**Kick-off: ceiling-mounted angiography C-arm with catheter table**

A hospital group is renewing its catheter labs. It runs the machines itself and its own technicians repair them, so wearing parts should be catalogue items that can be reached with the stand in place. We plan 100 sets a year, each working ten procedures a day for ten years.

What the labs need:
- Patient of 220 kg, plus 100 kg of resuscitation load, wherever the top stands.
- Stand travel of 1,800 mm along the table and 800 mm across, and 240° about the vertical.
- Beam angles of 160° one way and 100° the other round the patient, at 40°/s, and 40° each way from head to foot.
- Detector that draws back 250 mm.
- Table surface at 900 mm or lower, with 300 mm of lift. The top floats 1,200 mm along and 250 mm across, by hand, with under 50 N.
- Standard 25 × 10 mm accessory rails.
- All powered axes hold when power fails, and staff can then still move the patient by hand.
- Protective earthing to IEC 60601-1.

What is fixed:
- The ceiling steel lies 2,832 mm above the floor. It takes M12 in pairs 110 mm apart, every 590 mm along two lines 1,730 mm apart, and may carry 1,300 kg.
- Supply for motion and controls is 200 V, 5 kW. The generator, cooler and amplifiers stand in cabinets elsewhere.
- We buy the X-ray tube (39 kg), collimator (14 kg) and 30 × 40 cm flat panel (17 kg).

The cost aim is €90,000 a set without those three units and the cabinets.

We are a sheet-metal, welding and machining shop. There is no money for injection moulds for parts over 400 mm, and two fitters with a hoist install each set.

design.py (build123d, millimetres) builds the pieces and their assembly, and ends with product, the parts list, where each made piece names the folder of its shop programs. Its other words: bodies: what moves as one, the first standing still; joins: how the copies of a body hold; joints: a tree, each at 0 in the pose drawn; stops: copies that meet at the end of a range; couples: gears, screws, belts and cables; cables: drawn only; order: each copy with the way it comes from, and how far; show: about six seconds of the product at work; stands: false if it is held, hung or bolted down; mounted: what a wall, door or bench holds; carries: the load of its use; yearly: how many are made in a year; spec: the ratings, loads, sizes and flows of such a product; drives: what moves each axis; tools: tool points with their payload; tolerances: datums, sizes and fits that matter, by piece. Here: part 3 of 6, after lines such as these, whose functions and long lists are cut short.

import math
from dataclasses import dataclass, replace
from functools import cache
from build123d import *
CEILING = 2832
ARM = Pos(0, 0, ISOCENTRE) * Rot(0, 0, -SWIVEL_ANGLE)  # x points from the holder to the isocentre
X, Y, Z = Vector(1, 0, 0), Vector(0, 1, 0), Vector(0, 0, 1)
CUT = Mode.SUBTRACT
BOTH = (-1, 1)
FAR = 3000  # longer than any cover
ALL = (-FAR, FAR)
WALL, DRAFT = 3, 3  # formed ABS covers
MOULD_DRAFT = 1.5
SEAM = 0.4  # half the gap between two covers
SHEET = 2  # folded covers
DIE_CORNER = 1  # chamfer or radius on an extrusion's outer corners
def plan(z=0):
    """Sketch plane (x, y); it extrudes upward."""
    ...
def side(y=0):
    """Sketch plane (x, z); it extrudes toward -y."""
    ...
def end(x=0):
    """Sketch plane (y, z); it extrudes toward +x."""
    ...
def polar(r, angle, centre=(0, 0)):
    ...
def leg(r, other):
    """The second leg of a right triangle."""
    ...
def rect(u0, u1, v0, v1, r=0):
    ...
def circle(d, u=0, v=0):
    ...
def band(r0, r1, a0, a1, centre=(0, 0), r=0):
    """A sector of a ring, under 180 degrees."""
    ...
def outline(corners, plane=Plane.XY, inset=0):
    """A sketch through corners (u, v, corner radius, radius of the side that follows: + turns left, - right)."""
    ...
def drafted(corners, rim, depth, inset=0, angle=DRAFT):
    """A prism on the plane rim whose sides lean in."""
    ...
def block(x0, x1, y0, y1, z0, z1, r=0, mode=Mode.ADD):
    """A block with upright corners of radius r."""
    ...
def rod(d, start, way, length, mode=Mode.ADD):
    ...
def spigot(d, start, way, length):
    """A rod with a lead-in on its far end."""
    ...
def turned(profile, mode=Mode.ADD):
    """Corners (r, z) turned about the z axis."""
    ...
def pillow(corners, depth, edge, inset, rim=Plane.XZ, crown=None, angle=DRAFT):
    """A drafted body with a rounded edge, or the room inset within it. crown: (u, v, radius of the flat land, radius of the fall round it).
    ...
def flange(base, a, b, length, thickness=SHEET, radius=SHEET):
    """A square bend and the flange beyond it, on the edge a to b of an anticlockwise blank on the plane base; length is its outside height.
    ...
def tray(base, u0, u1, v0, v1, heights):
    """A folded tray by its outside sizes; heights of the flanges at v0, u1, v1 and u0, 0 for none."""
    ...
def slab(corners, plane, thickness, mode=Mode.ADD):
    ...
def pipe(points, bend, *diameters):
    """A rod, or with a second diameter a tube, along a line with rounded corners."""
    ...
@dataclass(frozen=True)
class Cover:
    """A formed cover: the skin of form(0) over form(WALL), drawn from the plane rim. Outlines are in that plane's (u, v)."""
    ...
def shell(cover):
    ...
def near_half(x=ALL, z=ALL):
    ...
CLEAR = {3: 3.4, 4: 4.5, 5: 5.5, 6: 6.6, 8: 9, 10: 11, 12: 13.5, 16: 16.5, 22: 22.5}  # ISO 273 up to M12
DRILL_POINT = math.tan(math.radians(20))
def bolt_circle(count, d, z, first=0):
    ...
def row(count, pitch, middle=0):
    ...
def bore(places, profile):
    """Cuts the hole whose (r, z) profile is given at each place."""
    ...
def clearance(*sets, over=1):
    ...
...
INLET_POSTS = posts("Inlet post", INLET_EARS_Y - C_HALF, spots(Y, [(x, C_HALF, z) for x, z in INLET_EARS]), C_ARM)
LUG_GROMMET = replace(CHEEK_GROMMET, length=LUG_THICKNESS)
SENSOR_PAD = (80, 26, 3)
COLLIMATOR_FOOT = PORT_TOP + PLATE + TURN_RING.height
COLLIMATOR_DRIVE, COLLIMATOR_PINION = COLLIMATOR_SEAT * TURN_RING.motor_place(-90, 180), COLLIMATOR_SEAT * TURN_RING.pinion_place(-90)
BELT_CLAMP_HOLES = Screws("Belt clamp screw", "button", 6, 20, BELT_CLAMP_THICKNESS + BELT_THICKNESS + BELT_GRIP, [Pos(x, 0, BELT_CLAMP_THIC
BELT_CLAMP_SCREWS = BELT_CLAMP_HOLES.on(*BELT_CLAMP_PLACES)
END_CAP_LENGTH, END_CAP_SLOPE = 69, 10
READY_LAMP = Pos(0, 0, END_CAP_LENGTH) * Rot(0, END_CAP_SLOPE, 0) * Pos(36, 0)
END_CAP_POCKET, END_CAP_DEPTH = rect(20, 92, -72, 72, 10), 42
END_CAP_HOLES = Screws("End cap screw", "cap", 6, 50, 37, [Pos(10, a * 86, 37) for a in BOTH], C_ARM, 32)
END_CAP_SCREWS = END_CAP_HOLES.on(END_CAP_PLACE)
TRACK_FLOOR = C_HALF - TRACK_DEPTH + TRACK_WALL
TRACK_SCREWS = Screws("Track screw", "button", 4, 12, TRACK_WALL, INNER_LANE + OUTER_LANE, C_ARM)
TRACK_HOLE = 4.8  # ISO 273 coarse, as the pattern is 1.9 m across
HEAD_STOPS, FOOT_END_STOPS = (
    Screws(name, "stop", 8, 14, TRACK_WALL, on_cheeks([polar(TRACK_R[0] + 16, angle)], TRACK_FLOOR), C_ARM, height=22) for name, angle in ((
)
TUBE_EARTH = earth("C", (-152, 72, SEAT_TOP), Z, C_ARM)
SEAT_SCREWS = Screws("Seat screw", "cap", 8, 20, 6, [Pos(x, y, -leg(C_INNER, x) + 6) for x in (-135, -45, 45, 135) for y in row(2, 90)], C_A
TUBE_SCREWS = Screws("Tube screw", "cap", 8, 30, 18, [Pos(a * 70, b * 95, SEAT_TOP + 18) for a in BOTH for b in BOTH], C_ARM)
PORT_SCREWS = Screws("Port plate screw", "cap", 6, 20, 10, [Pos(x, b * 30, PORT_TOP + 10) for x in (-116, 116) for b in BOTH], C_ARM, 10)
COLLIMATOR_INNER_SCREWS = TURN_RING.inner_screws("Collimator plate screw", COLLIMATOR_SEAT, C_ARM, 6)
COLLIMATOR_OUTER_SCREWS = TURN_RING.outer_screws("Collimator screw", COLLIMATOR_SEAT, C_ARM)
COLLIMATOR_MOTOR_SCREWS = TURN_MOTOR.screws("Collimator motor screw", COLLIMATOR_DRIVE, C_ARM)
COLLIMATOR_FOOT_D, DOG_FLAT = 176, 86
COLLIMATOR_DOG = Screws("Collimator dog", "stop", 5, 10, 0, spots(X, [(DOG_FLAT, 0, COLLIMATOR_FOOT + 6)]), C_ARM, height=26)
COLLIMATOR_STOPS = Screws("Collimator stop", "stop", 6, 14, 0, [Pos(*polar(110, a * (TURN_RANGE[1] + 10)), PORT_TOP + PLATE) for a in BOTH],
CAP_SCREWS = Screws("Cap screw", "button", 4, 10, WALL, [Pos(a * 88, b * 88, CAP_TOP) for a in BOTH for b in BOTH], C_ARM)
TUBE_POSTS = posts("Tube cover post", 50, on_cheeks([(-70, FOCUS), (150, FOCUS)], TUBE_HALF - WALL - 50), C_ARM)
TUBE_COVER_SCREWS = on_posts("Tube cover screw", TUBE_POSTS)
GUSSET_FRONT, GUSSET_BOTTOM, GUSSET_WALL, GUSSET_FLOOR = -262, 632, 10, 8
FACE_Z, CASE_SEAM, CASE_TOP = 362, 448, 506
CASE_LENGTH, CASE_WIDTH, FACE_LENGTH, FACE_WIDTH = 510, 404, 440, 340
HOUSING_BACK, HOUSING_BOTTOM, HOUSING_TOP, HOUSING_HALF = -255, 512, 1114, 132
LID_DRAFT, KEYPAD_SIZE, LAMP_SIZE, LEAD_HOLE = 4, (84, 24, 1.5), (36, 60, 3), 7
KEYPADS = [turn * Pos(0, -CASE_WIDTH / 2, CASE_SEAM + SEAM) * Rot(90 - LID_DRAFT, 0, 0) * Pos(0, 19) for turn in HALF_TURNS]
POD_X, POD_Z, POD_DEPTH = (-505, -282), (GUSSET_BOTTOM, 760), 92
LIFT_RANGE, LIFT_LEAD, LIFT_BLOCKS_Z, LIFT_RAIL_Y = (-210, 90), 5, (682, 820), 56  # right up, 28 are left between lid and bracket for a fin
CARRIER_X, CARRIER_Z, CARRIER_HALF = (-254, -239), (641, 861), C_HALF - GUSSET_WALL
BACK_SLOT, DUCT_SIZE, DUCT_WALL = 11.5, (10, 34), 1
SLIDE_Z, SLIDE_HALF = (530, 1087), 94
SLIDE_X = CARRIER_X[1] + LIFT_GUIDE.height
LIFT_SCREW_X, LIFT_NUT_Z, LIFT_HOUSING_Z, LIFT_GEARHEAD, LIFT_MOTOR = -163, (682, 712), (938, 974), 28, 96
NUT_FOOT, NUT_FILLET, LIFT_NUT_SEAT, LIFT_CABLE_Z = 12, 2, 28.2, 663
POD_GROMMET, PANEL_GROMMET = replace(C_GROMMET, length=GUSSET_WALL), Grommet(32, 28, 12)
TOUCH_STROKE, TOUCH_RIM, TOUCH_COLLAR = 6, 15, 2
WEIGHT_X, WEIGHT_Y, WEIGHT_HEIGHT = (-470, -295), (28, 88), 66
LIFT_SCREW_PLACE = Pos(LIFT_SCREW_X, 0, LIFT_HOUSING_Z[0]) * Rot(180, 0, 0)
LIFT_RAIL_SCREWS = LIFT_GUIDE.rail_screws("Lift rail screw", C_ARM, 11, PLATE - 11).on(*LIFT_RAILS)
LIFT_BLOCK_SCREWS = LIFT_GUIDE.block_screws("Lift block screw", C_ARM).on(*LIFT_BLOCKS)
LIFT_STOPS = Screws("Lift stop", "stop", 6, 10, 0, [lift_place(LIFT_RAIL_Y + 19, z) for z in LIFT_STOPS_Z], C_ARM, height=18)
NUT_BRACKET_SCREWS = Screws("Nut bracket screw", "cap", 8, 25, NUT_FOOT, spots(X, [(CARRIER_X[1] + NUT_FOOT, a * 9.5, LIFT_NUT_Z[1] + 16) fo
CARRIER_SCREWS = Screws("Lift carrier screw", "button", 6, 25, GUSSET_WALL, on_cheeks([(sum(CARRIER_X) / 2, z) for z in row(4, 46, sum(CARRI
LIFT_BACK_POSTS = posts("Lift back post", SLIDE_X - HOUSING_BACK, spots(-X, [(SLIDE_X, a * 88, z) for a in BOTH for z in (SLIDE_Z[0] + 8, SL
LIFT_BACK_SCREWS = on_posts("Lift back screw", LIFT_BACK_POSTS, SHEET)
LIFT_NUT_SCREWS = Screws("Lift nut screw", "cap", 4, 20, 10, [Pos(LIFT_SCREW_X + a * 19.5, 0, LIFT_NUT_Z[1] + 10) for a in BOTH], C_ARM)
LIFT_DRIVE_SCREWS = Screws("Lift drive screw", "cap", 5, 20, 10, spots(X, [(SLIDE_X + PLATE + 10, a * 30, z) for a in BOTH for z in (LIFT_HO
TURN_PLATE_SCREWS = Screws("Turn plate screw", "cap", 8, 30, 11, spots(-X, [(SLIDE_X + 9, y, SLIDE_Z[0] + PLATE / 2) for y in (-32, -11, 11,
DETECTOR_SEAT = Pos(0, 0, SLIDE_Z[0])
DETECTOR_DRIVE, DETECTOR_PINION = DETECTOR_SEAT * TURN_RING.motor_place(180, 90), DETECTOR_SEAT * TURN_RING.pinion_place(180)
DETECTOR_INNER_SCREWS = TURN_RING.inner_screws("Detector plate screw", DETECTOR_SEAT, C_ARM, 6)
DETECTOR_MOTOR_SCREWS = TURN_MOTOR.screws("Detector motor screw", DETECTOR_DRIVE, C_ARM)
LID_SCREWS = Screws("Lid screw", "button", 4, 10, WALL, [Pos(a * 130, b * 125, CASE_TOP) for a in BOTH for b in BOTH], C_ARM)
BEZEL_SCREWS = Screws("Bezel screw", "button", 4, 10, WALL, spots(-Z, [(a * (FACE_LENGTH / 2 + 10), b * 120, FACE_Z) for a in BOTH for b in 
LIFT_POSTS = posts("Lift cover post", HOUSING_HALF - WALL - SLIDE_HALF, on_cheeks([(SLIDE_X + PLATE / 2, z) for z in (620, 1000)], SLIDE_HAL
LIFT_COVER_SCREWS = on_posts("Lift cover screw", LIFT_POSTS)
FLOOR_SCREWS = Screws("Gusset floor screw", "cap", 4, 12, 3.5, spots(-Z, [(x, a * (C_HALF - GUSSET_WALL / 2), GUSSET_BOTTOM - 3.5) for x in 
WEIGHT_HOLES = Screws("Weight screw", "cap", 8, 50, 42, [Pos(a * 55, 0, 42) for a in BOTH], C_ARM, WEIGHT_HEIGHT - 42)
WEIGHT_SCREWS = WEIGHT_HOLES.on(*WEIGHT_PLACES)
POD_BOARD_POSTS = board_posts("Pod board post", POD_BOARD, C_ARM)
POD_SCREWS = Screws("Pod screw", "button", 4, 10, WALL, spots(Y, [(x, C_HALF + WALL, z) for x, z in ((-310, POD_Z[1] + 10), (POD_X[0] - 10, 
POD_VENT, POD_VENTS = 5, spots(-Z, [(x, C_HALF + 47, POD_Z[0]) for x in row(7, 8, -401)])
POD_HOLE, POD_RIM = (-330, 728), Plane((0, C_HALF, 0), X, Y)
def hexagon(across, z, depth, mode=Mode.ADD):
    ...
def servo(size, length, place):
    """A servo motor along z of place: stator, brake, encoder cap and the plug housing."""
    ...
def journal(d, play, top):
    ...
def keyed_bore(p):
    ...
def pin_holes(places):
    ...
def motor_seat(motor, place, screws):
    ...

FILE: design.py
def make_truck(hand):
    """The side plate of the long carriage; the near one (hand -1) carries the drive."""
    with BuildPart() as truck:
        slab(rect(CARRIAGE_X[0] + 5, CARRIAGE_X[1] - 5, CARRIAGE_Z, TRUCK_TOP), side(hand * TRUCK_Y + PLATE / 2), PLATE)
        tapped(LONG_ROLLERS, BEAM_SCREWS, wall=PLATE)
        clearance(LONG_GUIDE_SCREWS)
        tapped(TRUCK_PANEL_SCREWS)
        if hand < 0:
            motor_seat(TRAVEL_MOTOR, LONG_DRIVE, LONG_MOTOR_SCREWS)
            tapped(LONG_SENSOR, TRUCK_EARTH, wall=PLATE)
    return truck.part


def make_cross_beam(with_rack=False):
    with BuildPart() as beam:
        block(-BEAM_HALF, BEAM_HALF, MOUTH, WEB + WEB_WALL, -WEB_WALL, BEAM_TOP)
        block(-BEAM_HALF, BEAM_HALF, 0, WEB, 0, BEAM_GAP, mode=CUT)
        pin_holes(BEAM_PINS)
        tapped(BEAM_PANEL_SCREWS.seen_from(RIGHT_TRACK), wall=WEB_WALL)
        if with_rack:
            tapped(CROSS_RACK_SCREWS.seen_from(RIGHT_TRACK), CROSS_CAM_SCREWS.seen_from(RIGHT_TRACK), wall=WEB_WALL)
    return beam.part


def make_beam_end():
    here = Pos(BEAM_HALF + BEAM_END / 2, 0)
    with BuildPart() as plate:
        block(-BEAM_END / 2, BEAM_END / 2, MOUTH, MOUTH + BEAM_END_WIDTH, -WEB_WALL, BEAM_TOP)
        clearance(BEAM_HOLES.seen_from(here))
        tapped(CROSS_BUFFER.seen_from(here), wall=BEAM_END)
    return plate.part


def make_side_panel(hand):
    """The underside of the long carriage beside its window; hand -1 is toward the patient's head."""
    heights = (LIP, LIP * (hand > 0), LIP, LIP * (hand < 0))
    with BuildPart() as panel:
        tray(plan(CARRIAGE_Z - SHEET), *sorted((hand * WINDOW_HALF, CARRIAGE_X[hand > 0])), -CARRIAGE_HALF, CARRIAGE_HALF, heights)
        clearance(BEAM_PANEL_SCREWS, TRUCK_PANEL_SCREWS)
    return panel.part


def make_end_panel():
    with BuildPart() as panel:
        tray(plan(CARRIAGE_Z - SHEET), SEAM - WINDOW_HALF, WINDOW_HALF - SEAM, RAIL_Y - PLATE, CARRIAGE_HALF, (0, 0, LIP, 0))
        clearance(TRUCK_PANEL_SCREWS)
    return panel.part


def stop_bore(radius, tongue, swing, pin, middle):
    """A cable bore with a tongue, which the stop pin at that radius meets 2 degrees past each end of its swing."""
    reach, r = swing + 2 + math.degrees(pin / 2 / radius), radius + pin / 2 + 3
    return [(*polar(r, middle - reach), 0, r), (*polar(r, middle), 0, r), polar(r, middle + reach), (*polar(tongue, middle + reach), 0, tongue), polar(tongue, middle - reach)]


def make_deck():
    with BuildPart() as deck:
        block(-DECK_HALF[0], DECK_HALF[0], -DECK_HALF[1], DECK_HALF[1], DECK_Z, DECK_Z + PLATE)
        slab(stop_bore(SWIVEL_STOP_R, 86, SWIVEL_SWING, STOP_D[20], 180), plan(DECK_Z), PLATE, CUT)
        block(HANGER_X, SWIVEL_STOP_R, *row(2, HANGER_TONGUE), DECK_Z, DECK_Z + PLATE)
        ring_seat(SWIVEL_RING, *SWIVEL_RING.inner_seat(SWIVEL_SEAT))
        clearance(SWIVEL_INNER_SCREWS)
        motor_seat(SWIVEL_MOTOR, SWIVEL_DRIVE, SWIVEL_MOTOR_SCREWS)
        tapped(SWIVEL_SENSOR, PAN_POSTS, DECK_EARTH, wall=PLATE)
        tapped(CARRIAGE_BOARD_POSTS)
    return deck.part


def make_deck_cheek(hand):
    with BuildPart() as cheek:
        block(hand * DECK_HALF[0], hand * (DECK_HALF[0] - PLATE), -DECK_HALF[1], DECK_HALF[1], DECK_Z + PLATE, CHEEK_TOP)
        tapped(CROSS_ROLLERS, wall=PLATE)
        clearance(CROSS_GUIDE_SCREWS)
        if hand > 0:
            slab(rect(CROSS_SENSOR_Y - 25, CROSS_SENSOR_Y + 25, CHEEK_TOP, LUG_TOP), end(DECK_HALF[0] - PLATE), PLATE)
            motor_seat(TRAVEL_MOTOR, CROSS_DRIVE, CROSS_MOTOR_SCREWS)
            tapped(CROSS_SENSOR, wall=PLATE)
    return cheek.part


def make_tow_arm():
    width, thickness = TOW_ARM
    with BuildPart() as arm:
        block(DECK_HALF[0] - PLATE, TOW_ARM_TIP.position.X, CROSS_SENSOR_Y - width / 2, CROSS_SENSOR_Y + width / 2, LUG_TOP, LUG_TOP + thickness)
        with Locations(*[(CHAIN_X + a * 7, CROSS_SENSOR_Y, LUG_TOP) for a in BOTH]):
            Hole(CLEAR[4] / 2)  # for the chain's end link
        tapped(TOW_ARM_CLIPS.on(TOW_ARM_TIP), wall=thickness)
    return arm.part


def make_pan():
    """One half of the cover under the cross carriage."""
    floor = DECK_Z - PAN_DROP - SHEET
    with BuildPart() as pan:
        tray(plan(floor), -PAN_HALF[0], PAN_HALF[0], SEAM, PAN_HALF[1], (0, PAN_HEIGHT, PAN_HEIGHT, PAN_HEIGHT))
        rod(SWIVEL_RING.outside + 8, (0, 0, floor), Z, SHEET, CUT)
        clearance(PAN_SCREWS)
    return pan.part


def make_festoon_track():
    """Its ceiling clips are undrawn, and its three stops are drawn as one with it"""
    half, t = FESTOON_SIDE / 2, FESTOON_WALL
    with BuildPart() as track:
        block(*FESTOON_X, -half, half, -FESTOON_SIDE, 0)
        for run in TROLLEY_RUNS:
            block(*run, t - half, half - t, t - FESTOON_SIDE, -t, mode=CUT)
            block(*run, -7, 7, -FESTOON_SIDE, -half, mode=CUT)
    return track.part

def make_trolley():
    """The hose is clamped along the track, in a saddle that flares downward and to both sides at its bend radius. Wheels and the clamp's screws are undrawn"""
    half, inside, hose = TROLLEY_LENGTH / 2, FESTOON_SIDE / 2 - FESTOON_WALL - 0.5, TROLLEY_HOSE_Z - CEILING
    seat = HOSE_BEND - HOSE_D / 2
    with BuildPart() as trolley:
        block(-half, half, -inside, inside, FESTOON_WALL - FESTOON_SIDE + PLAY, -FESTOON_WALL - 0.5)
        block(-20, 20, -5, 5, hose, -FESTOON_SIDE / 2)
        block(-20, TROLLEY_PITCH / 2, *row(2, BUFFER_BAR), *row(2, BUFFER_BAR, BUFFER_BAR_Z - CEILING))
        rod(HOSE_D + 18, (-20, 0, hose), X, 40)
        revolve(outline(band(seat - TROLLEY_WALL, seat, *row(2, 2 * TROLLEY_FLARE, 270), (0, HOSE_BEND)), plan(hose)), Axis((0, 0, hose), -X), 180)
        rod(HOSE_D, (-20, 0, hose), X, 40, CUT)
    return trolley.part


def make_hose_outlet():
    with BuildPart() as outlet:
        turned([(HOSE_D / 2, 0), (90, 0), (90, -6), (58, -6, 3), (58, -OUTLET_HEIGHT, 3), (HOSE_D / 2, -OUTLET_HEIGHT)])
        with PolarLocations(76, 4):
            Hole(CLEAR[6] / 2)
    return outlet.part


# ---------------------------------------------------------------- support arm: skin


@cache
def arm_form(inset):
    knee = on_arm(ARM_FRONT_R, x=FOOT_FRONT)
    profile = [(*on_arm(ARM_BACK_R, x=110), 0, ARM_BACK_R), on_arm(ARM_BACK_R, z=-300), (FOOT_FRONT, -300), (*knee, 700, -ARM_FRONT_R), on_arm(ARM_FRONT_R, x=110)]
    foot = [(-ARM_HALF, FOOT_BOTTOM + 9, FOOT_CORNER), (9, FOOT_BOTTOM), (9, FAR), (-ARM_HALF, FAR)]
    with BuildPart() as body:
        add(drafted(profile, side(), ARM_HALF + 10, inset))
        extrude(outline(foot, end(-FAR), inset), 2 * FAR, dir=X, mode=Mode.INTERSECT)
        fillet([e for e in body.edges() if e.center().Y < -1 and e.center().X < 90 and not (e.geom_type == GeomType.LINE and abs((e % 0).X) > 0.9)], ARM_EDGE - inset)
    return body.part


def seam_line(r):
    return [(ARC[0] - r, -300), (ARC[0] - r, 0, 0, -r), (ARC[0], r), (ARC[0] + 200, r)]


ARM_SHELL = Cover(arm_form, side(), near_half(x=(-FAR, -2 * SEAM)), [[*seam_line(ARM_SEAM_R - SEAM), (ARC[0] + 200, 1700), (-1700, 1700), (-1700, -300)]], scoops=[(FOOT_FRONT - 5, 0, HUB_D / 2 + 4)])
BACK_COVER = Cover(
    arm_form, side(), near_half(x=(-FAR, BACK_COVER_END)), [[*seam_line(ARM_SEAM_R + SEAM), (ARC[0] + 200, -300)]],
    notches=[(rect(-1500, -1150, -140, 690), BACK_OPENING), (rect(BOX_FRONT - 3, 0, 1190, 1600), BACK_OPENING)],
)  # fmt: skip


@cache
def rear_form(inset):
    front = ARM_BACK_R - 95
    profile = [(REAR_BACK, REAR_BOTTOM + 22, 62), (*on_arm(front, z=REAR_BOTTOM - 8), 42, -front), (*on_arm(front, z=REAR_TOP + 18), 42), (-1372, REAR_TOP - 18, 140, 2300)]
    return pillow(profile, REAR_HALF, 30, inset)


REAR_COVER = Cover(rear_form, side(), near_half(), [band(1200, ARM_BACK_R + 1, 135, 200, ARC)])


@cache
def dome_form(inset):
    profile = [(-DOME_R, DOME_TOP + 9), (7 - DOME_R, 1456, 130), (-192, DOME_BOTTOM, 14), (192, DOME_BOTTOM, 14), (DOME_R - 7, 1456, 130), (DOME_R, DOME_TOP + 9)]
    with BuildPart() as body:
        revolve(split(outline(profile, side(), inset), Plane.YZ, mode=Mode.PRIVATE), Axis.Z)
        block(*ALL, *ALL, 0, DOME_TOP, mode=Mode.INTERSECT)
    return body.part


DOME = Cover(dome_form, Plane((0, 0, DOME_TOP), X, -Z), cuts=[rect(-400, 0, -ARM_HALF - 2, ARM_HALF + 2, 12)])


def make_cover(cover, *screws):
    """A formed shell with its screw holes."""
    with BuildPart() as piece:
        shell(cover)
        clearance(*screws)
    return piece.part


def make_arm_shell():
    return make_cover(ARM_SHELL, ARM_SHELL_SCREWS)


def make_back_cover():
    return make_cover(BACK_COVER, BACK_COVER_SCREWS)


def make_rear_cover():
    return make_cover(REAR_COVER, REAR_COVER_SCREWS, STOP_BUTTONS)


def make_dome():
    return make_cover(DOME, DOME_SCREWS)


def other_hand(part):
    with BuildPart() as twin:
        add(mirror(part, Plane.XZ, mode=Mode.PRIVATE))
    return twin.part


# ---------------------------------------------------------------- support arm: welded core and hose support


def make_arm_side():
    front, top = FOOT_FRONT - 17, HEAD_TOP - HEAD_THICKNESS
    profile = [
        (*on_arm(CORE_BACK_R, x=-165), 0, CORE_BACK_R), (*on_arm(CORE_BACK_R, z=-115), 10), (front, -115, 10), (*on_arm(CORE_FRONT_R, x=front), 0, -CORE_FRONT_R),
        on_arm(CORE_FRONT_R, x=ARC[0]), (150, 1452), (150, top), (-150, top),
    ]  # fmt: skip
    with BuildPart() as plate:
        slab(profile, side(CORE_SIDE), CORE_SIDE)
        tapped(*(s.seen_from(Pos(0, CORE_HALF)) for s in (ARM_SHELL_POSTS, BACK_COVER_POSTS, ARM_CLIPS)), wall=CORE_SIDE)
    return plate.part


def make_front_web():
    with BuildPart() as web:
        slab(band(FRONT_WEB_R, FRONT_WEB_R + CORE_WEB, *FRONT_WEB_SPAN, ARC), side(CORE_HALF), 2 * CORE_HALF)
        tapped(DOME_POSTS, wall=CORE_WEB)
    return web.part


def make_back_web():
    with BuildPart() as web:
        slab(band(BACK_WEB_R, BACK_WEB_R + CORE_WEB, *BACK_WEB_SPAN, ARC), side(CORE_HALF), 2 * CORE_HALF)
        slab(band(BACK_WEB_R - 9, BACK_WEB_R + 20, *WEB_WINDOW[:2], ARC), side(WEB_WINDOW[2]), 2 * WEB_WINDOW[2], CUT)
        tapped(HIGH_BRACKET_POSTS, wall=CORE_WEB)
    return web.part


def make_head_plate():
    with BuildPart() as plate:
        rod(HEAD_D, (0, 0, HEAD_TOP), -Z, HEAD_THICKNESS)
        rod(HEAD_BORE, (0, 0, HEAD_TOP), -Z, HEAD_THICKNESS, CUT)
        ring_seat(SWIVEL_RING, *SWIVEL_RING.outer_seat(SWIVEL_OUTER))
        tapped(SWIVEL_OUTER_SCREWS, SWIVEL_STOP, wall=HEAD_THICKNESS)
        with Locations(*bolt_circle(4, HEAD_D - 30, HEAD_TOP, 45)):
            Hole(CLEAR[8] / 2)  # for the fixture
    return plate.part


def make_foot_plate():
    low, high = FOOT_PLATE_Z
    with BuildPart() as plate:
        slab([(-CORE_HALF, low, 84), (CORE_HALF, low, 84), (CORE_HALF, high), (-CORE_HALF, high)], end(FOOT_PLATE_X - PLATE), PLATE)
        rod(FOOT_GROMMET.hole, ROTATION_SEAT.position, -X, PLATE, CUT)
        ring_seat(ROTATION_RING, *ROTATION_RING.inner_seat(ROTATION_SEAT))
        clearance(ROTATION_INNER_SCREWS)
        motor_seat(ROTATION_MOTOR, ROTATION_DRIVE, ROTATION_MOTOR_SCREWS)
        tapped(ROTATION_SENSOR, FOOT_STOP, ARM_EARTH, wall=PLATE)
        tapped(LOW_BRACKET_POSTS)
    return plate.part


def make_rear_bracket():
    half, t = REAR_HALF - WALL - 2 * BRACKET_THICKNESS, BRACKET_THICKNESS
    blank = rect(-BRACKET_WIDTH / 2, BRACKET_WIDTH / 2, -half, half)
    with BuildPart() as bracket:
        slab(blank, plan(), t)
        for k in (0, 2):
            flange(plan(), blank[k][:2], blank[k + 1][:2], BRACKET_EAR, t, t)
        clearance(BRACKET_HOLES)
        clinch_holes(EAR_HOLES, t)
        tapped(board_posts("", BRACKET_BOARD, ARM), wall=t)
    return bracket.part


def make_box_side():
    r, inside = BACK_WEB_R + CORE_WEB, BOX_TOP - BOX_WALL
    profile = [(*on_arm(r, x=BOX_FRONT + BOX_WALL), 0, -r), on_arm(r, x=BACK_COVER_END), (BACK_COVER_END, inside), (BOX_FRONT + BOX_WALL, inside, BOX_WALL)]
    with BuildPart() as plate:
        slab(profile, side(BOX_WALL), BOX_WALL)
    return plate.part


def make_box_hood():
    top = Plane((0, 0, BOX_TOP), X, -Z)
    blank = rect(BOX_FRONT + 2 * BOX_WALL, BACK_COVER_END, -BOX_HALF, BOX_HALF)
    with BuildPart() as hood:
        slab(blank, top, BOX_WALL)
        flange(top, blank[3][:2], blank[0][:2], BOX_TOP - on_arm(BACK_WEB_R + CORE_WEB, x=BOX_FRONT + BOX_WALL)[1], BOX_WALL, BOX_WALL)
        rod(HOSE_COLLAR.hole, BOX_MOUTH.position, X, BOX_WALL, CUT)
    return hood.part


def make_tapped_knuckle():
    with BuildPart() as knuckle:
        turned([(0, 0), (KNUCKLE_D / 2 - 2, 0), (KNUCKLE_D / 2, 2), (KNUCKLE_D / 2, KNUCKLE_HEIGHT - 2), (KNUCKLE_D / 2 - 2, KNUCKLE_HEIGHT), (0, KNUCKLE_HEIGHT)])
        tapped(PIVOT_HOLE)
        rod(6, (KNUCKLE_PIN_R, 0, 0), Z, KNUCKLE_HEIGHT, CUT)
    return knuckle.part


def make_bored_knuckle():
    with BuildPart() as knuckle:
        turned([(BUSH_D / 2, 0), (KNUCKLE_D / 2 - 2, 0), (KNUCKLE_D / 2, 2), (KNUCKLE_D / 2, KNUCKLE_HEIGHT - 2), (KNUCKLE_D / 2 - 2, KNUCKLE_HEIGHT), (BUSH_D / 2, KNUCKLE_HEIGHT)])
        with BuildSketch():
            for a in BOTH:
                add(outline(band(KNUCKLE_PIN_R - 3.5, KNUCKLE_PIN_R + 3.5, *sorted((0, a * (ROD_SWING - 1.5))))))
            with PolarLocations(KNUCKLE_PIN_R, 2, 1.5 - ROD_SWING, 4 * (ROD_SWING - 1.5)):
                Circle(3.5)
        extrude(amount=7, mode=CUT)
    return knuckle.part


def make_knuckle_bush():
    r, top = BUSH_D / 2 + 0.025, 40 - BUSH_FLANGE  # 0.05 tight in its reamed seat
    with BuildPart() as bush:
        turned([(8, -BUSH_FLANGE), (13, -BUSH_FLANGE), (13, 0), (r, 0), (r, top - 0.5), (r - 0.4, top), (8, top)])
    return bush.part


def make_knuckle_pin():
    """A slotted spring pin: 6.5 across when free, drawn as it sits, 0.05 tight."""
    with BuildPart() as pin:
        turned([(1.9, 0), (2.5, 0), (3.025, 1.2), (3.025, 22.8), (2.5, 24), (1.9, 24)])
    return pin.part


def make_hose_rod(length):
    with BuildPart() as bar:
        rod(ROD_D, (0, 0, 0), -X, length)
    return bar.part


def make_hose_ring():
    with BuildPart() as ring:
        with BuildSketch(end(-RING_THICKNESS / 2)):
            with Locations((0, -HOSE_DROP)):
                Circle(HOSE_LINER.hole / 2 + 10)
            add(outline([(-20, -40), (20, -40), (20, 20, 19), (-20, 20, 19)]))
            Circle(ROD_D / 2 + 0.15, mode=CUT)
            with Locations((0, -HOSE_DROP)):
                Circle(HOSE_LINER.hole / 2, mode=CUT)
        extrude(amount=RING_THICKNESS)
    return ring.part


# ---------------------------------------------------------------- holder


@cache
def holder_form(inset):
    drum = [(DRUM_REAR - 70, DRUM_BOTTOM, 52), (DRUM_FRONT - 14, DRUM_BOTTOM, 52, -2600), (DRUM_FRONT - 4, DRUM_TOP, 52), (DRUM_REAR - 70, DRUM_TOP, 52)]
    saddle = [(SADDLE_INNER - 50, -9), (SADDLE_OUTER, -9), (SADDLE_OUTER - 7, SADDLE_HALF, 42), (SADDLE_INNER - 43, SADDLE_HALF)]
    with BuildPart() as body:
        revolve(outline(saddle, Plane((0, 0, 0), Z, X), inset), Axis((0, 0, 0), -Y), 130)
        add(drafted(band(SADDLE_INNER - 90, SADDLE_OUTER + 50, *SADDLE_SPAN), side(), SADDLE_HALF + 10, inset), mode=Mode.INTERSECT)
        ends = [f for f in body.faces().filter_by(GeomType.PLANE) if abs(f.normal_at().Y) < 0.5]
        fillet([e for f in ends for e in f.edges() if e.center().Y < -1 and math.hypot(e.center().X, e.center().Z) > SADDLE_INNER], 10 - inset)
        add(pillow(drum, DRUM_HALF, 38, inset, crown=(-1235, 20, 70, 560)))
        fillet(body.edges(Select.NEW).filter_by(lambda e: e.center().Y < -1), 4 + inset)
    return body.part


HOLDER_COVER = Cover(
    holder_form, side(), near_half(x=(DRUM_REAR, FAR)), [band(600, SADDLE_INNER, SADDLE_SPAN[0] - 10, SADDLE_SPAN[1] + 10)],
    notches=[(band(SADDLE_INNER - 15, C_OUTER + 8, a - 4, a + 4), C_HALF + 4) for a in SADDLE_SPAN],
)  # fmt: skip
FAR_HOLDER_COVER = replace(HOLDER_COVER, windows=[circle(CHEEK_GROMMET.hole, *ELBOW_WAY[0][::2])])


def make_holder_cover():
    return make_cover(HOLDER_COVER, HOLDER_COVER_SCREWS)


def make_far_holder_cover():
    with BuildPart() as cover:
        add(other_hand(make_cover(FAR_HOLDER_COVER, HOLDER_COVER_SCREWS)))
        clearance(ELBOW_SCREWS, STAY_SCREWS)
    return cover.part


def holder_casting(stock):
    """The holder's body as it is cast, parted behind its flange; stock is left on the flange's face and on the two sides."""
    parting = HUB_X + HUB_THICKNESS
    with BuildPart() as body:
        with BuildSketch(end(parting)):
            Circle(HUB_D / 2)
        extrude(amount=HUB_THICKNESS + stock, dir=-X, taper=CAST_DRAFT)
        add(drafted(rect(-CHEEK_Y - 8, CHEEK_Y + 8, -BODY_HALF_HEIGHT, BODY_HALF_HEIGHT, 14), end(parting), BODY_FRONT - parting, angle=CAST_DRAFT))
        mouth = Plane((BODY_FRONT, 0, 0), Y, -X)
        add(pillow(rect(-BODY_POCKET[0], BODY_POCKET[0], -BODY_POCKET[1], BODY_POCKET[1], 22), BODY_FRONT - parting, 10, 0, mouth, angle=CAST_DRAFT), mode=CUT)
        revolve(outline([(parting + 1, 0), (parting + 1, HUB_BORE / 2), (parting, HUB_BORE / 2), (HUB_X - stock, HUB_BORE / 2 + 1.5 * (HUB_THICKNESS + stock) / 36), (HUB_X - stock, 0)]), Axis.X, mode=CUT)
    return body.part


def dowel_holes(d):
    """Through a cheek, and blind in the body."""
    r, bottom = d / 2, -PLATE - DOWEL_SEAT_DEPTH
    bore(CHEEK_DOWELS, [(r, 1), (r, bottom), (0, bottom - r * DRILL_POINT)])


def make_dowel():
    """ISO 8735, m6; the thread by which it is pulled is drawn as its core hole"""
    with BuildPart() as dowel:
        spigot(DOWEL_D + DOWEL_OVERSIZE, (0, 0, 0), -Z, DOWEL_LENGTH)
        rod(5, (0, 0, 0), -Z, 20, CUT)
    return dowel.part


def make_holder_body():
    with BuildPart() as body:
        add(holder_casting(0))
        for a in BOTH:
            block(CHEEK_BACK, BODY_FRONT, a * CHEEK_Y, a * FAR, *ALL, mode=CUT)
        ring_seat(ROTATION_RING, *ROTATION_RING.outer_seat(ROTATION_SEAT))
        tapped(ROTATION_OUTER_SCREWS, ROTATION_STOP, CHEEK_SCREWS)
        dowel_holes(DOWEL_SEAT_D)
    return body.part


def make_holder_cheek(hand):
    """hand 1 is the far one, which carries the slide's gearmotor and lets the cables out."""
    r0, r1, (a0, a1) = SADDLE_INNER + 4, 1062, (155.5, 190.5)
    profile = [(*polar(r0, a0), 8), (*polar(r1 - 40, a0), 20, r1), (*polar(r1 + 12, 169), 30), (BODY_FRONT, 118, 12), (CHEEK_BACK, 118, 12), (CHEEK_BACK, -118, 12), (*polar(r1, 186.4), 20), (*polar(r1 - 30, a1), 20), (*polar(r0, a1), 8, -r0)]
    with BuildPart() as cheek:
        slab(profile, side(hand * (CHEEK_Y + PLATE / 2) + PLATE / 2), PLATE)
        clearance(CHEEK_SCREWS, C_GUIDE_SCREWS)
        dowel_holes(DOWEL_D)
        tapped(C_ROLLERS, C_GUIDE_JACKS, HOLDER_COVER_SCREWS, wall=PLATE)
        if hand > 0:
            clearance(SLIDE_MOTOR_SCREWS)
            tapped(ELBOW_SCREWS, STAY_SCREWS, HOLDER_EARTH, wall=PLATE)
            rod(CHEEK_GROMMET.hole, CHEEK_MOUTH.position, Y, PLATE, CUT)
        else:
            clearance(IDLER_BAR_SCREWS)
    return cheek.part


def make_pulley():
    """Its teeth are undrawn"""
    with BuildPart() as pulley:
        rod(PULLEY_D, (0, 0, PULLEY.shoulder), Z, PULLEY.tip - PULLEY.shoulder)
        for z in (PULLEY.shoulder, PULLEY.tip - PULLEY_FLANGE):
            rod(PULLEY_FLANGE_D, (0, 0, z), Z, PULLEY_FLANGE)
        rod(PULLEY.hub, (0, 0, PULLEY.start), Z, PULLEY.shoulder - PULLEY.start)
        keyed_bore(PULLEY)
    return pulley.part


def make_idler_bar():
    with BuildPart() as bar:
        block(*IDLER_BAR_X, -CHEEK_Y, IDLER_BAR_FACE, -IDLER_BAR_HALF, IDLER_BAR_HALF)
        tapped(IDLER_STUDS, IDLER_BAR_SCREWS)
    return bar.part


def idler_race(grow):
    """The line along which an idler's wheel and stud part, from the foot upward."""
    r, middle, half = IDLER_RACE_D / 2 + grow, -IDLER_BAR_FACE, BELT_WIDTH / 2
    return [(r, middle - half), (r, middle - 4), (r + 4, middle), (r, middle + 4), (r, middle + half)]


def make_idler_stud():
    r, length, (*_, (_, top)) = IDLER_STUDS.d / 2, IDLER_STUDS.length, idler_race(0)
    with BuildPart() as eccentric:
        turned([(0, 0), (IDLER_RACE_D / 2, 0), *idler_race(0)[1:], (0, top)])
    with BuildPart() as stud:
        turned([(0, -length), (r - 0.6, -length), (r, 0.6 - length), (r, 0), (0, 0)])
        add(eccentric.part.moved(Pos(-IDLER_ECCENTRIC, 0)))
        hexagon(r, top - 6, 6, CUT)
    return stud.part


def make_idler_wheel():
    race = idler_race(PLAY)
    with BuildPart() as wheel:
        turned([*race, (IDLER_D / 2, race[-1][1]), (IDLER_D / 2, race[0][1])])
    return wheel.part


def bight(off):
    """The belt's way through the holder, so far from its teeth's root: each point with the radius of the bend that follows it."""
    (upper, lower), pulley = IDLER_CENTRES, (PULLEY_X, 0)
    large, small = PULLEY_D / 2 + PLAY + off, IDLER_D / 2 + PLAY + BELT_BACK - off
    reach, rise = upper[0] - PULLEY_X, upper[1]
    slope = math.degrees(math.atan2(rise, reach) + math.acos((large + small) / math.hypot(reach, rise)))
    return [
        (polar(small, -IDLER_ANGLE, upper), -small), (polar(small, 180 + slope, upper), 0), (polar(large, slope, pulley), large),
        (polar(large, -slope, pulley), 0), (polar(small, 180 - slope, lower), -small), (polar(small, IDLER_ANGLE, lower), 0),
    ]  # fmt: skip


def make_belt_bight():
    """The stretch of the C's belt that is lifted round idlers and pulley; only its back is drawn"""
    root, back = bight(0), bight(BELT_BACK)[::-1]
    there = [(*point, 0, r) for point, r in root]
    home = [(*point, 0, -r) for (point, _), (_, r) in zip(back, [*back[1:], (None, 0)])]
    with BuildPart() as belt:
        slab(there + home, side(BELT_WIDTH / 2), BELT_WIDTH)
    return belt.part


def make_elbow(way, screws):
    """A conduit elbow with two ears under the heads of those screws."""
    last, before = Vector(way[-1]), Vector(way[-2])
    with BuildPart() as elbow:
        for place in screws.places:
            ear = place.position - Y * ELBOW_EAR
            start = Vector(way[0][0], ear.Y, way[0][2])
            with BuildSketch(Plane(start, ear - start, Y)):
                with Locations(((ear - start).length / 2 + 14, 0)):
                    SlotOverall((ear - start).length - 8, 24)
            extrude(amount=ELBOW_EAR)
        rod(ELBOW_D + 10, last, before - last, 14)
        pipe(way, ELBOW_BEND, ELBOW_D, ELBOW_BORE)
        clearance(screws)
    return elbow.part


def make_stay_foot():
    with BuildPart() as foot:
        slab(rect(-1012, -928, -194, -113, 8), side(SADDLE_HALF + STAY_PLATE), STAY_PLATE)
        clearance(STAY_SCREWS)
    return foot.part


def make_stay_rod():
    with BuildPart() as stay:
        pipe(STAY_WAY, STAY_BEND, STAY_D)
    return stay.part


def make_stay_ring():
    with BuildPart() as ring:
        with BuildSketch():
            Circle(STAY_LINER.hole / 2 + 8)
            with Locations(STAY_LUG):
                Circle(STAY_D)
            Circle(STAY_LINER.hole / 2, mode=CUT)
        extrude(amount=STAY_PLATE)
    return ring.part


# ---------------------------------------------------------------- the C


def round_the_c(corners, span, mode=Mode.ADD):
    """Corners (radius, y) swept along the C."""
    x, z = polar(1, span[0])
    revolve(outline(corners, Plane((0, 0, 0), (x, 0, z), (-z, 0, x))), Axis((0, 0, 0), -Y), span[1] - span[0], mode=mode)


def c_section(stock=0):
    """Outside and hollow; as it is extruded, stock stands in the tracks' seats."""
    inner, outer, floor = TRACK_R[0] - TRACK_BED + stock, TRACK_R[1] + TRACK_BED - stock, C_HALF - TRACK_DEPTH + stock
    c, lip = DIE_CORNER, DIE_CORNER + stock
    slot = [(C_OUTER, SLOT_WIDTH / 2 + c), (C_OUTER - c, SLOT_WIDTH / 2), (C_OUTER - SLOT_DEPTH, SLOT_WIDTH / 2)]
    seat = [(inner - lip, C_HALF), (inner, C_HALF - lip), (inner, floor), (outer, floor), (outer, C_HALF - lip), (outer + lip, C_HALF)]
    half = [(C_INNER, C_HALF - c), (C_INNER + c, C_HALF), *seat, (C_OUTER - c, C_HALF), (C_OUTER, C_HALF - c), *slot]
    r0, r1, y = C_HOLLOW
    hollow = [(r0, y - 6), (r0 + 6, y), (r1 - 6, y), (r1, y - 6)]
    return [points + [(r, -y) for r, y in reversed(points)] for points in (half, hollow)]


def track_section(back, foot):
    """An angle whose flange stands with its back at one radius, and whose foot ends at the other."""
    face, low = back + math.copysign(TRACK_WALL, foot - back), C_HALF - TRACK_DEPTH
    return [(back, low), (foot, low), (foot, TRACK_FLOOR), (face, TRACK_FLOOR), (face, C_HALF), (back, C_HALF)]


def make_c_beam():
    section, hollow = c_section()
    with BuildPart() as beam:
        round_the_c(section, (C_START, C_END))
        round_the_c(hollow, (C_START, C_END), CUT)
        bore(C_MOUTHS, [(C_GROMMET.hole / 2, 1), (C_GROMMET.hole / 2, -C_GROMMET.length - 4)])
        tapped(replace(SEAT_SCREWS, grip=4), wall=22)
        tapped(BELT_CLAMP_SCREWS, HEAD_STOPS, FOOT_END_STOPS, wall=11)
        tapped(TRACK_SCREWS, wall=15)
        tapped(END_CAP_SCREWS)
    return beam.part


def track_holes():
    bore(TRACK_SCREWS.places, [(TRACK_HOLE / 2, 1), (TRACK_HOLE / 2, -TRACK_WALL - 1)])


def make_track(hand):
    with BuildPart() as track:
        round_the_c(track_section(TRACK_R[0], TRACK_FEET[0]), (C_START, C_END))
        track_holes()
        clearance(*(s.seen_from(C_TRACKS[hand]) for s in (HEAD_STOPS, FOOT_END_STOPS)))
    return track.part


def make_outer_race():
    with BuildPart() as race:
        round_the_c(track_section(TRACK_R[1], TRACK_FEET[1]), (C_START, C_END))
        track_holes()
    return race.part


def belt_line(height):
    """From clamp to clamp, so far above the teeth's tips: over a grip, down a tangent, round the slot's floor, and up to the other grip."""
    r, half = C_OUTER - SLOT_DEPTH + height, BELT_CLAMP_LENGTH / 2
    landing = math.degrees(math.atan2(half, r + BELT_GRIP) + math.acos(r / math.hypot(half, r + BELT_GRIP)))
    first, last = ([polar(u, angle + 90, polar(r + BELT_GRIP, angle)) for u in (-half, half)] for angle in BELT_CLAMP_ANGLES)
    return r, [*first, polar(r, BELT_CLAMP_ANGLES[0] + landing), polar(r, BELT_CLAMP_ANGLES[1] - landing), *last]


def make_belt():
    """AT10 x 32, stretched round the slot's floor between its clamps; teeth undrawn"""
    (inner, tips), (outer, back) = belt_line(0), belt_line(BELT_THICKNESS)
    with BuildPart() as belt:
        slab([*back[:2], (*back[2], 0, outer), *back[3:], *tips[:3:-1], (*tips[3], 0, -inner), *tips[2::-1]], side(BELT_WIDTH / 2), BELT_WIDTH)
        clearance(BELT_CLAMP_SCREWS)
    return belt.part


def make_belt_grip():
    """Seven teeth of the belt lie in it; its own are undrawn"""
    with BuildPart() as grip:
        block(-BELT_CLAMP_LENGTH / 2, BELT_CLAMP_LENGTH / 2, -BELT_WIDTH / 2, BELT_WIDTH / 2, -BELT_THICKNESS - BELT_GRIP, -BELT_THICKNESS)
        clearance(BELT_CLAMP_HOLES)
    return grip.part


def make_belt_clamp():
    with BuildPart() as clamp:
        block(-BELT_CLAMP_LENGTH / 2, BELT_CLAMP_LENGTH / 2, -BELT_WIDTH / 2, BELT_WIDTH / 2, 0, BELT_CLAMP_THICKNESS, 3)
        clearance(BELT_CLAMP_HOLES)
    return clamp.part


def make_end_cap():
    """Closes the C and both tracks."""
    depth = C_OUTER - C_INNER
    profile = [(0, 0), (depth, 0), (depth, END_CAP_LENGTH - depth * math.tan(math.radians(END_CAP_SLOPE)), 8), (0, END_CAP_LENGTH, 2)]
    with BuildPart() as cap:
        slab(profile, side(C_HALF), 2 * C_HALF)
        slab(END_CAP_POCKET, plan(), END_CAP_DEPTH, CUT)
        clearance(END_CAP_HOLES)
        bore([READY_LAMP], [(LEAD_HOLE / 2, 1), (LEAD_HOLE / 2, -30)])
    return cap.part


def make_ready_lamp():
    length, width, thickness = LAMP_SIZE
    with BuildPart() as lamp:
        block(-length / 2, length / 2, -width / 2, width / 2, 0, thickness, 8)
    return lamp.part

# ---------------------------------------------------------------- tube and collimator


def make_tube_seat():
    low = -leg(C_INNER, SEAT_HALF)
    with BuildPart() as seat:
        slab([(-SEAT_HALF, low, 0, C_INNER), (SEAT_HALF, low), (SEAT_HALF, SEAT_TOP), (-SEAT_HALF, SEAT_TOP)], side(C_HALF), 2 * C_HALF)
        clearance(SEAT_SCREWS, over=3)
        tapped(TUBE_SCREWS, TUBE_EARTH, wall=30)
    return seat.part


def make_xray_tube():
    (x0, x1), r = TUBE_X, TUBE_D / 2
    with BuildPart() as tube:
        revolve(outline([(x0, FOCUS), (x1, FOCUS), (x1, FOCUS + 58, 10), (x1 - 70, FOCUS + 58), (x1 - 90, FOCUS + r), (x0, FOCUS + r, 10)], side()), Axis((0, 0, FOCUS), X))
        block(-85, 85, -C_HALF, C_HALF, SEAT_TOP, SEAT_TOP + 18, 8)
        block(-85, 85, -50, 50, SEAT_TOP, FOCUS)
        block(x0 + 2, 130, -45, 45, FOCUS, PORT_TOP)
        for x in (-70, 150):
            rod(20, (x, WALL + 50 - TUBE_HALF, FOCUS), Y, 2 * (TUBE_HALF - WALL - 50))
        for a in BOTH:
            rod(46, (x0, 0, FOCUS + a * 28), -X, 14)  # high-voltage sockets with their threaded rings
        rod(TUBE_PORT, (0, 0, PORT_TOP), -Z, 25, CUT)
        clearance(TUBE_SCREWS, over=0)
        tapped(PORT_SCREWS, TUBE_POSTS)
    return tube.part


def make_port_plate():
    with BuildPart() as plate:
        slab([(-128, -76, 12), (128, -76, 12), (128, 76, 12), (36, 137, 8), (-36, 137, 8), (-128, 76, 12)], plan(PORT_TOP), PLATE)
        rod(BEAM_BORE, (0, 0, PORT_TOP), Z, PLATE, CUT)
        clearance(PORT_SCREWS, COLLIMATOR_INNER_SCREWS)
        tapped(COLLIMATOR_STOPS, wall=PLATE)
        motor_seat(TURN_MOTOR, COLLIMATOR_DRIVE, COLLIMATOR_MOTOR_SCREWS)
    return plate.part


def make_collimator():
    half, top = COLLIMATOR_HALF, CAP_TOP - WALL
    with BuildPart() as collimator:
        rod(COLLIMATOR_FOOT_D, (0, 0, COLLIMATOR_FOOT), Z, 45)
        block(DOG_FLAT, FAR, *ALL, COLLIMATOR_FOOT, COLLIMATOR_FOOT + 14, mode=CUT)
        block(-half, half, -half, half, COLLIMATOR_FOOT + 45, top, 16)
        block(-EXIT_HALF, EXIT_HALF, -EXIT_HALF, EXIT_HALF, top, CAP_TOP, 10)  # exit window
        rod(BEAM_BORE, (0, 0, COLLIMATOR_FOOT), Z, 20, CUT)
        tapped(COLLIMATOR_OUTER_SCREWS, COLLIMATOR_DOG, CAP_SCREWS)
    return collimator.part


@cache
def tube_form(inset):
    low = C_INNER - 3
    profile = [(TUBE_TIP, -leg(low, TUBE_TIP), 35, low), (TUBE_END, -leg(low, TUBE_END), 40), (TUBE_END + 4, TUBE_CREST, 125, 1020)]
    return pillow(profile, TUBE_HALF, 27, inset, crown=(40, FOCUS, 125, 2300))


TUBE_COVER = Cover(tube_form, side(), near_half(), notches=[(rect(-104, 104, -640, -500), 104), (rect(-285, 205, -900, -780), C_HALF + 2)])
FAR_TUBE_COVER = replace(TUBE_COVER, windows=[circle(ELBOW_D + 2, INLET_X, INLET_Z)])


def make_tube_cover():
    return make_cover(TUBE_COVER, TUBE_COVER_SCREWS)


def make_far_tube_cover():
    with BuildPart() as cover:
        add(other_hand(make_cover(FAR_TUBE_COVER, TUBE_COVER_SCREWS)))
        bore(INLET_POSTS.places, [(5.5, INLET_POSTS.height), (5.5, 0)])
    return cover.part


def make_inlet_lug():
    """Stands on the C and takes the hose's pull, which the cover would not."""
    foot = [(x, -leg(C_INNER, x)) for x in (-280, -190)]
    (x0, z0), (x1, z1) = INLET_EARS
    profile = [(*foot[0], 0, C_INNER), foot[1], (x1 + 22, z1 + 18, 14), (INLET_X - 56, z1 + 10, 40), (x0 - 18, z0 - 4, 10), (-284, -788, 6)]
    with BuildPart() as lug:
        slab(profile, side(C_HALF), LUG_THICKNESS)
        rod(LUG_GROMMET.hole, (INLET_X, C_HALF, INLET_Z), -Y, LUG_THICKNESS, CUT)
        tapped(INLET_POSTS, wall=LUG_THICKNESS)
    return lug.part


def make_sensor_pad():
    length, width, thickness = SENSOR_PAD
    with BuildPart() as pad:
        block(-length / 2, length / 2, -width / 2, width / 2, 0, thickness, 4)
    return pad.part


@cache
def cap_form(inset):
    with BuildPart() as body:
        with BuildSketch(plan(CAP_BOTTOM)):
            Circle(CAP_D / 2 - inset)
        extrude(amount=CAP_TOP - CAP_BOTTOM - inset, taper=4)
        fillet(body.edges().sort_by(Axis.Z)[-1], 36 - inset)
    return body.part


COLLIMATOR_CAP = Cover(cap_form, plan(CAP_BOTTOM), windows=[rect(-EXIT_HALF - 1, EXIT_HALF + 1, -EXIT_HALF - 1, EXIT_HALF + 1, 11)])


def make_collimator_cap():
    return make_cover(COLLIMATOR_CAP, CAP_SCREWS)


# ---------------------------------------------------------------- the detector's bracket and lift
GUSSET_TOP = round(polar(C_OUTER, C_START)[1])


def make_gusset_side(hand):
    tip = (-leg(C_INNER, GUSSET_BOTTOM + 6), GUSSET_BOTTOM + 6)
    tab = [(GUSSET_FRONT, CARRIER_Z[0], 3), (CARRIER_X[1], CARRIER_Z[0], 3), (CARRIER_X[1], CARRIER_Z[1], 3), (GUSSET_FRONT, CARRIER_Z[1], 3)]
    profile = [(tip[0], GUSSET_BOTTOM), (GUSSET_FRONT, GUSSET_BOTTOM), *tab, (GUSSET_FRONT, GUSSET_TOP + 6), (-315, GUSSET_TOP + 6), polar(C_OUTER, C_START), (*polar(C_INNER, C_START), 0, C_INNER), tip]
    with BuildPart() as plate:
        slab(profile, side(hand * (C_HALF - GUSSET_WALL / 2) + GUSSET_WALL / 2), GUSSET_WALL)
        tapped(FLOOR_SCREWS)
        clearance(CARRIER_SCREWS)
        if hand > 0:
            tapped(POD_BOARD_POSTS, POD_SCREWS, wall=GUSSET_WALL)
            rod(POD_GROMMET.hole, (POD_HOLE[0], C_HALF, POD_HOLE[1]), -Y, GUSSET_WALL, CUT)
    return plate.part


def duct(grow=0):
    """The cable duct's outline in (y, z)."""
    return rect(*row(2, DUCT_SIZE[0] + 2 * grow), *row(2, DUCT_SIZE[1] + 2 * grow, LIFT_CABLE_Z), 3 + grow)


def make_gusset_front():
    with BuildPart() as plate:
        block(GUSSET_FRONT - GUSSET_WALL, GUSSET_FRONT, -CARRIER_HALF, CARRIER_HALF, GUSSET_BOTTOM, GUSSET_TOP)
        slab(duct(0.1), end(GUSSET_FRONT - GUSSET_WALL), GUSSET_WALL, CUT)
    return plate.part


def make_cable_duct():
    start = GUSSET_FRONT - GUSSET_WALL
    with BuildPart() as sleeve:
        slab(duct(4), end(start - GROMMET_LIP), GROMMET_LIP)
        slab(duct(), end(start), CARRIER_X[1] - start)
        slab(duct(-DUCT_WALL), end(start - GROMMET_LIP), CARRIER_X[1] - start + GROMMET_LIP, CUT)
    return sleeve.part


def make_lift_carrier():
    thickness = CARRIER_X[1] - CARRIER_X[0]
    with BuildPart() as carrier:
        block(*CARRIER_X, -CARRIER_HALF, CARRIER_HALF, *CARRIER_Z)
        slab(rect(-8, 8, CARRIER_Z[0] - 10, LIFT_NUT_Z[0], 4), end(CARRIER_X[0]), thickness, CUT)  # for the duct
        tapped(LIFT_BLOCK_SCREWS, NUT_BRACKET_SCREWS, wall=thickness)
        tapped(CARRIER_SCREWS)
    return carrier.part


def make_gusset_top():
    with BuildPart() as plate:
        block(-321, GUSSET_FRONT, GUSSET_WALL - C_HALF, C_HALF - GUSSET_WALL, GUSSET_TOP, GUSSET_TOP + 6)
    return plate.part


def make_gusset_floor():
    with BuildPart() as plate:
        block(-leg(C_INNER, GUSSET_BOTTOM) + 1, GUSSET_FRONT, -C_HALF, C_HALF, GUSSET_BOTTOM - GUSSET_FLOOR, GUSSET_BOTTOM)
        clearance(FLOOR_SCREWS)
        tapped(WEIGHT_SCREWS, wall=GUSSET_FLOOR)
    return plate.part


def make_trim_weight():
    length, width = WEIGHT_X[1] - WEIGHT_X[0], WEIGHT_Y[1] - WEIGHT_Y[0]
    with BuildPart() as weight:
        block(-length / 2, length / 2, -width / 2, width / 2, 0, WEIGHT_HEIGHT)
        clearance(WEIGHT_HOLES)
    return weight.part


def pod_moulding():
    """The cover of the detector's interface board, on the far side of the bracket."""
    (x0, x1), (z0, z1) = POD_X, POD_Z
    with BuildPart() as pod:
        for inset, mode in ((0, Mode.ADD), (WALL, CUT)):
            profile = [(x0, z0, 22), (x1, z0, 22), (x1, z1, 22), (-385, z1, 40), (x0, 672, 22)]
            add(pillow([(x, -z, r) for x, z, r in reversed(profile)], POD_DEPTH, 14, inset, POD_RIM, (-385, -690, 25, 150), MOULD_DRAFT), mode=mode)
        for place in POD_SCREWS.places:
            rod(24, place.position, -Y, WALL)
    return pod.part


def make_pod():
    with BuildPart() as pod:
        add(pod_moulding())
        clearance(POD_SCREWS)
        bore(POD_VENTS, [(POD_VENT / 2, 1), (POD_VENT / 2, -WALL - 4)])
    return pod.part


def make_nut_bracket():
    (low, high), x = LIFT_NUT_Z, CARRIER_X[1]
    profile = [(x, low), (LIFT_SCREW_X + 26, low), (LIFT_SCREW_X + 26, high), (x + NUT_FOOT, high, NUT_FILLET), (x + NUT_FOOT, high + 26), (x, high + 26)]
    with BuildPart() as bracket:
        slab(profile, side(19), 38)
        rod(LIFT_NUT_SEAT, (LIFT_SCREW_X, 0, low), Z, high - low, CUT)
        clearance(NUT_BRACKET_SCREWS)
        tapped(LIFT_NUT_SCREWS)
    return bracket.part


def make_lift_slide():
    with BuildPart() as slide:
        block(SLIDE_X, SLIDE_X + PLATE, -SLIDE_HALF, SLIDE_HALF, *SLIDE_Z)
        slab(rect(-23, 23, SLIDE_Z[0] + PLATE + 4, LIFT_NUT_Z[1] - LIFT_RANGE[0] + 6, 12), end(SLIDE_X), PLATE, CUT)
        clearance(LIFT_RAIL_SCREWS, TURN_PLATE_SCREWS)
        tapped(LIFT_DRIVE_SCREWS, LIFT_STOPS, LIFT_BACK_POSTS, wall=PLATE)
        tapped(LIFT_POSTS)
    return slide.part


def make_lift_drive():
    """Bearing housing, gearhead and servo of the ball screw."""
    low, high = LIFT_HOUSING_Z
    with BuildPart() as drive:
        block(SLIDE_X + PLATE, LIFT_SCREW_X + 21, -21, 21, low, high)
        block(SLIDE_X + PLATE, SLIDE_X + PLATE + 10, -37, 37, low, high)
        rod(40, (LIFT_SCREW_X, 0, high), Z, LIFT_GEARHEAD)
        servo(40, LIFT_MOTOR, Pos(LIFT_SCREW_X, 0, high + LIFT_GEARHEAD))
        add(revolve(outline(journal(12, PLAY, 1), Plane.XZ), Axis.Z, mode=Mode.PRIVATE).moved(LIFT_SCREW_PLACE), mode=CUT)
        clearance(LIFT_DRIVE_SCREWS, over=0)
    return drive.part


def make_lift_screw():
    """z = 0 is the face of the bearing housing; its thread is undrawn"""
    with BuildPart() as screw:
        turned(journal(12, 0, 3))
        rod(16, (0, 0, 3), Z, LIFT_HOUSING_Z[0] - LIFT_NUT_Z[0] + LIFT_RANGE[1] + 5)
    return screw.part


def make_lift_nut():
    low, high = LIFT_NUT_Z
    with BuildPart() as nut:
        spigot(28, (LIFT_SCREW_X, 0, high), -Z, high - low)
        block(LIFT_SCREW_X - 25, LIFT_SCREW_X + 25, -17, 17, high, high + 10, 12)
        rod(16 + 2 * PLAY, (LIFT_SCREW_X, 0, low), Z, high - low + 10, CUT)
        clearance(LIFT_NUT_SCREWS, over=0)
    return nut.part


def make_turn_plate():
    with BuildPart() as plate:
        slab([(SLIDE_X + PLATE, -72), (72, -72, 60), (72, 72, 60), (SLIDE_X + PLATE, 72)], plan(SLIDE_Z[0]), PLATE)
        slab(stop_bore(TURN_STOP_R, 23, TURN_RANGE[1], STOP_D[6], 0), Plane(DETECTOR_SEAT), PLATE, CUT)
        tapped(TURN_PLATE_SCREWS)
        clearance(DETECTOR_INNER_SCREWS)
        motor_seat(TURN_MOTOR, DETECTOR_DRIVE, DETECTOR_MOTOR_SCREWS)
    return plate.part


@cache
def housing_form(inset):
    back, low = HOUSING_BACK - 45, HOUSING_BOTTOM - 45
    spine = [(back, low, 34), (-60, low, 34), (-108, 700, 600), (-124, HOUSING_TOP, 62), (back, HOUSING_TOP - 4, 34)]
    nose = [(-230, low + 5, 40), (140, low + 5, 40), (132, 580, 48), (12, 604, 110), (-50, 1080, 52), (-230, 1072, 40)]
    with BuildPart() as body:
        add(pillow(spine, HOUSING_HALF, 22, inset))
        add(pillow(nose, HOUSING_HALF - 22, 30, inset))
    return body.part


LIFT_COVER = Cover(housing_form, side(), near_half((HOUSING_BACK + SEAM, FAR), (HOUSING_BOTTOM, FAR)))


def make_lift_cover():
    return make_cover(LIFT_COVER, LIFT_COVER_SCREWS)


def make_lift_back():
    half, face, (down, up) = HOUSING_HALF, end(HOUSING_BACK - SHEET), LIFT_RANGE
    passing = [*((a * (C_HALF - GUSSET_WALL / 2), CARRIER_Z) for a in BOTH), (0, row(2, DUCT_SIZE[1], LIFT_CABLE_Z))]
    with BuildPart() as panel:
        slab([(-half, HOUSING_BOTTOM), (half, HOUSING_BOTTOM), (half, HOUSING_TOP - 10, 22), (0, HOUSING_TOP - 3), (-half, HOUSING_TOP - 10, 22)], face, SHEET)
        for y, (low, high) in passing:
            slab(rect(*row(2, BACK_SLOT, y), low - up - 8, high - down + 8, 4), face, SHEET, CUT)
        clearance(LIFT_BACK_SCREWS)
    return panel.part


# ---------------------------------------------------------------- detector
CASE = rect(-CASE_LENGTH / 2, CASE_LENGTH / 2, -CASE_WIDTH / 2, CASE_WIDTH / 2, 26)
BEZEL_RIM, LID_RIM = Plane((0, 0, CASE_SEAM - SEAM), X, -Z), plan(CASE_SEAM + SEAM)


@cache
def bezel_form(inset):
    return pillow(CASE, CASE_SEAM - SEAM - FACE_Z, 10, inset, BEZEL_RIM)


@cache
def lid_form(inset):
    return pillow(CASE, CASE_TOP - CASE_SEAM - SEAM, 20, inset, LID_RIM, angle=LID_DRAFT)


BEZEL = Cover(bezel_form, BEZEL_RIM, windows=[rect(-FACE_LENGTH / 2, FACE_LENGTH / 2, -FACE_WIDTH / 2, FACE_WIDTH / 2, 11)])
LID = Cover(lid_form, LID_RIM, windows=[circle(TURN_RING.outside + 26)])


def make_detector_bezel():
    return make_cover(BEZEL, BEZEL_SCREWS)


def make_detector_lid():
    with BuildPart() as lid:
        add(make_cover(LID, LID_SCREWS))
        bore(KEYPADS, [(LEAD_HOLE / 2, 1), (LEAD_HOLE / 2, -WALL - 1)])
    return lid.part


def make_keypad():
    """Raises and lowers the detector."""
    length, width, thickness = KEYPAD_SIZE
    with BuildPart() as keypad:
        with BuildSketch():
            Ellipse(length / 2, width / 2)
        extrude(amount=thickness)
        for x in row(2, 30):
            rod(13, (x, 0, thickness), Z, 1)
    return keypad.part


def face_outline(grow):
    return rect(*row(2, FACE_LENGTH - 1 + 2 * grow), *row(2, FACE_WIDTH - 1 + 2 * grow), 11 + grow)


def touch_rim(play, stroke):
    """The touch plate's rim and the collar that keeps it in, or with play and stroke the room that they move in."""
    low = FACE_Z - TOUCH_STROKE
    with BuildPart() as rim:
        slab(face_outline(play), plan(low), TOUCH_RIM)
        slab(face_outline(TOUCH_COLLAR + play), plan(low + TOUCH_RIM - WALL), WALL + stroke + play)
        slab(face_outline(-WALL - play), plan(low), TOUCH_RIM + stroke + play, CUT)
    return rim.part


def make_panel_face():
    """Its springs and contacts are undrawn"""
    with BuildPart() as face:
        slab(face_outline(0), plan(FACE_Z - TOUCH_STROKE), WALL)
        add(touch_rim(0, 0))
    return face.part
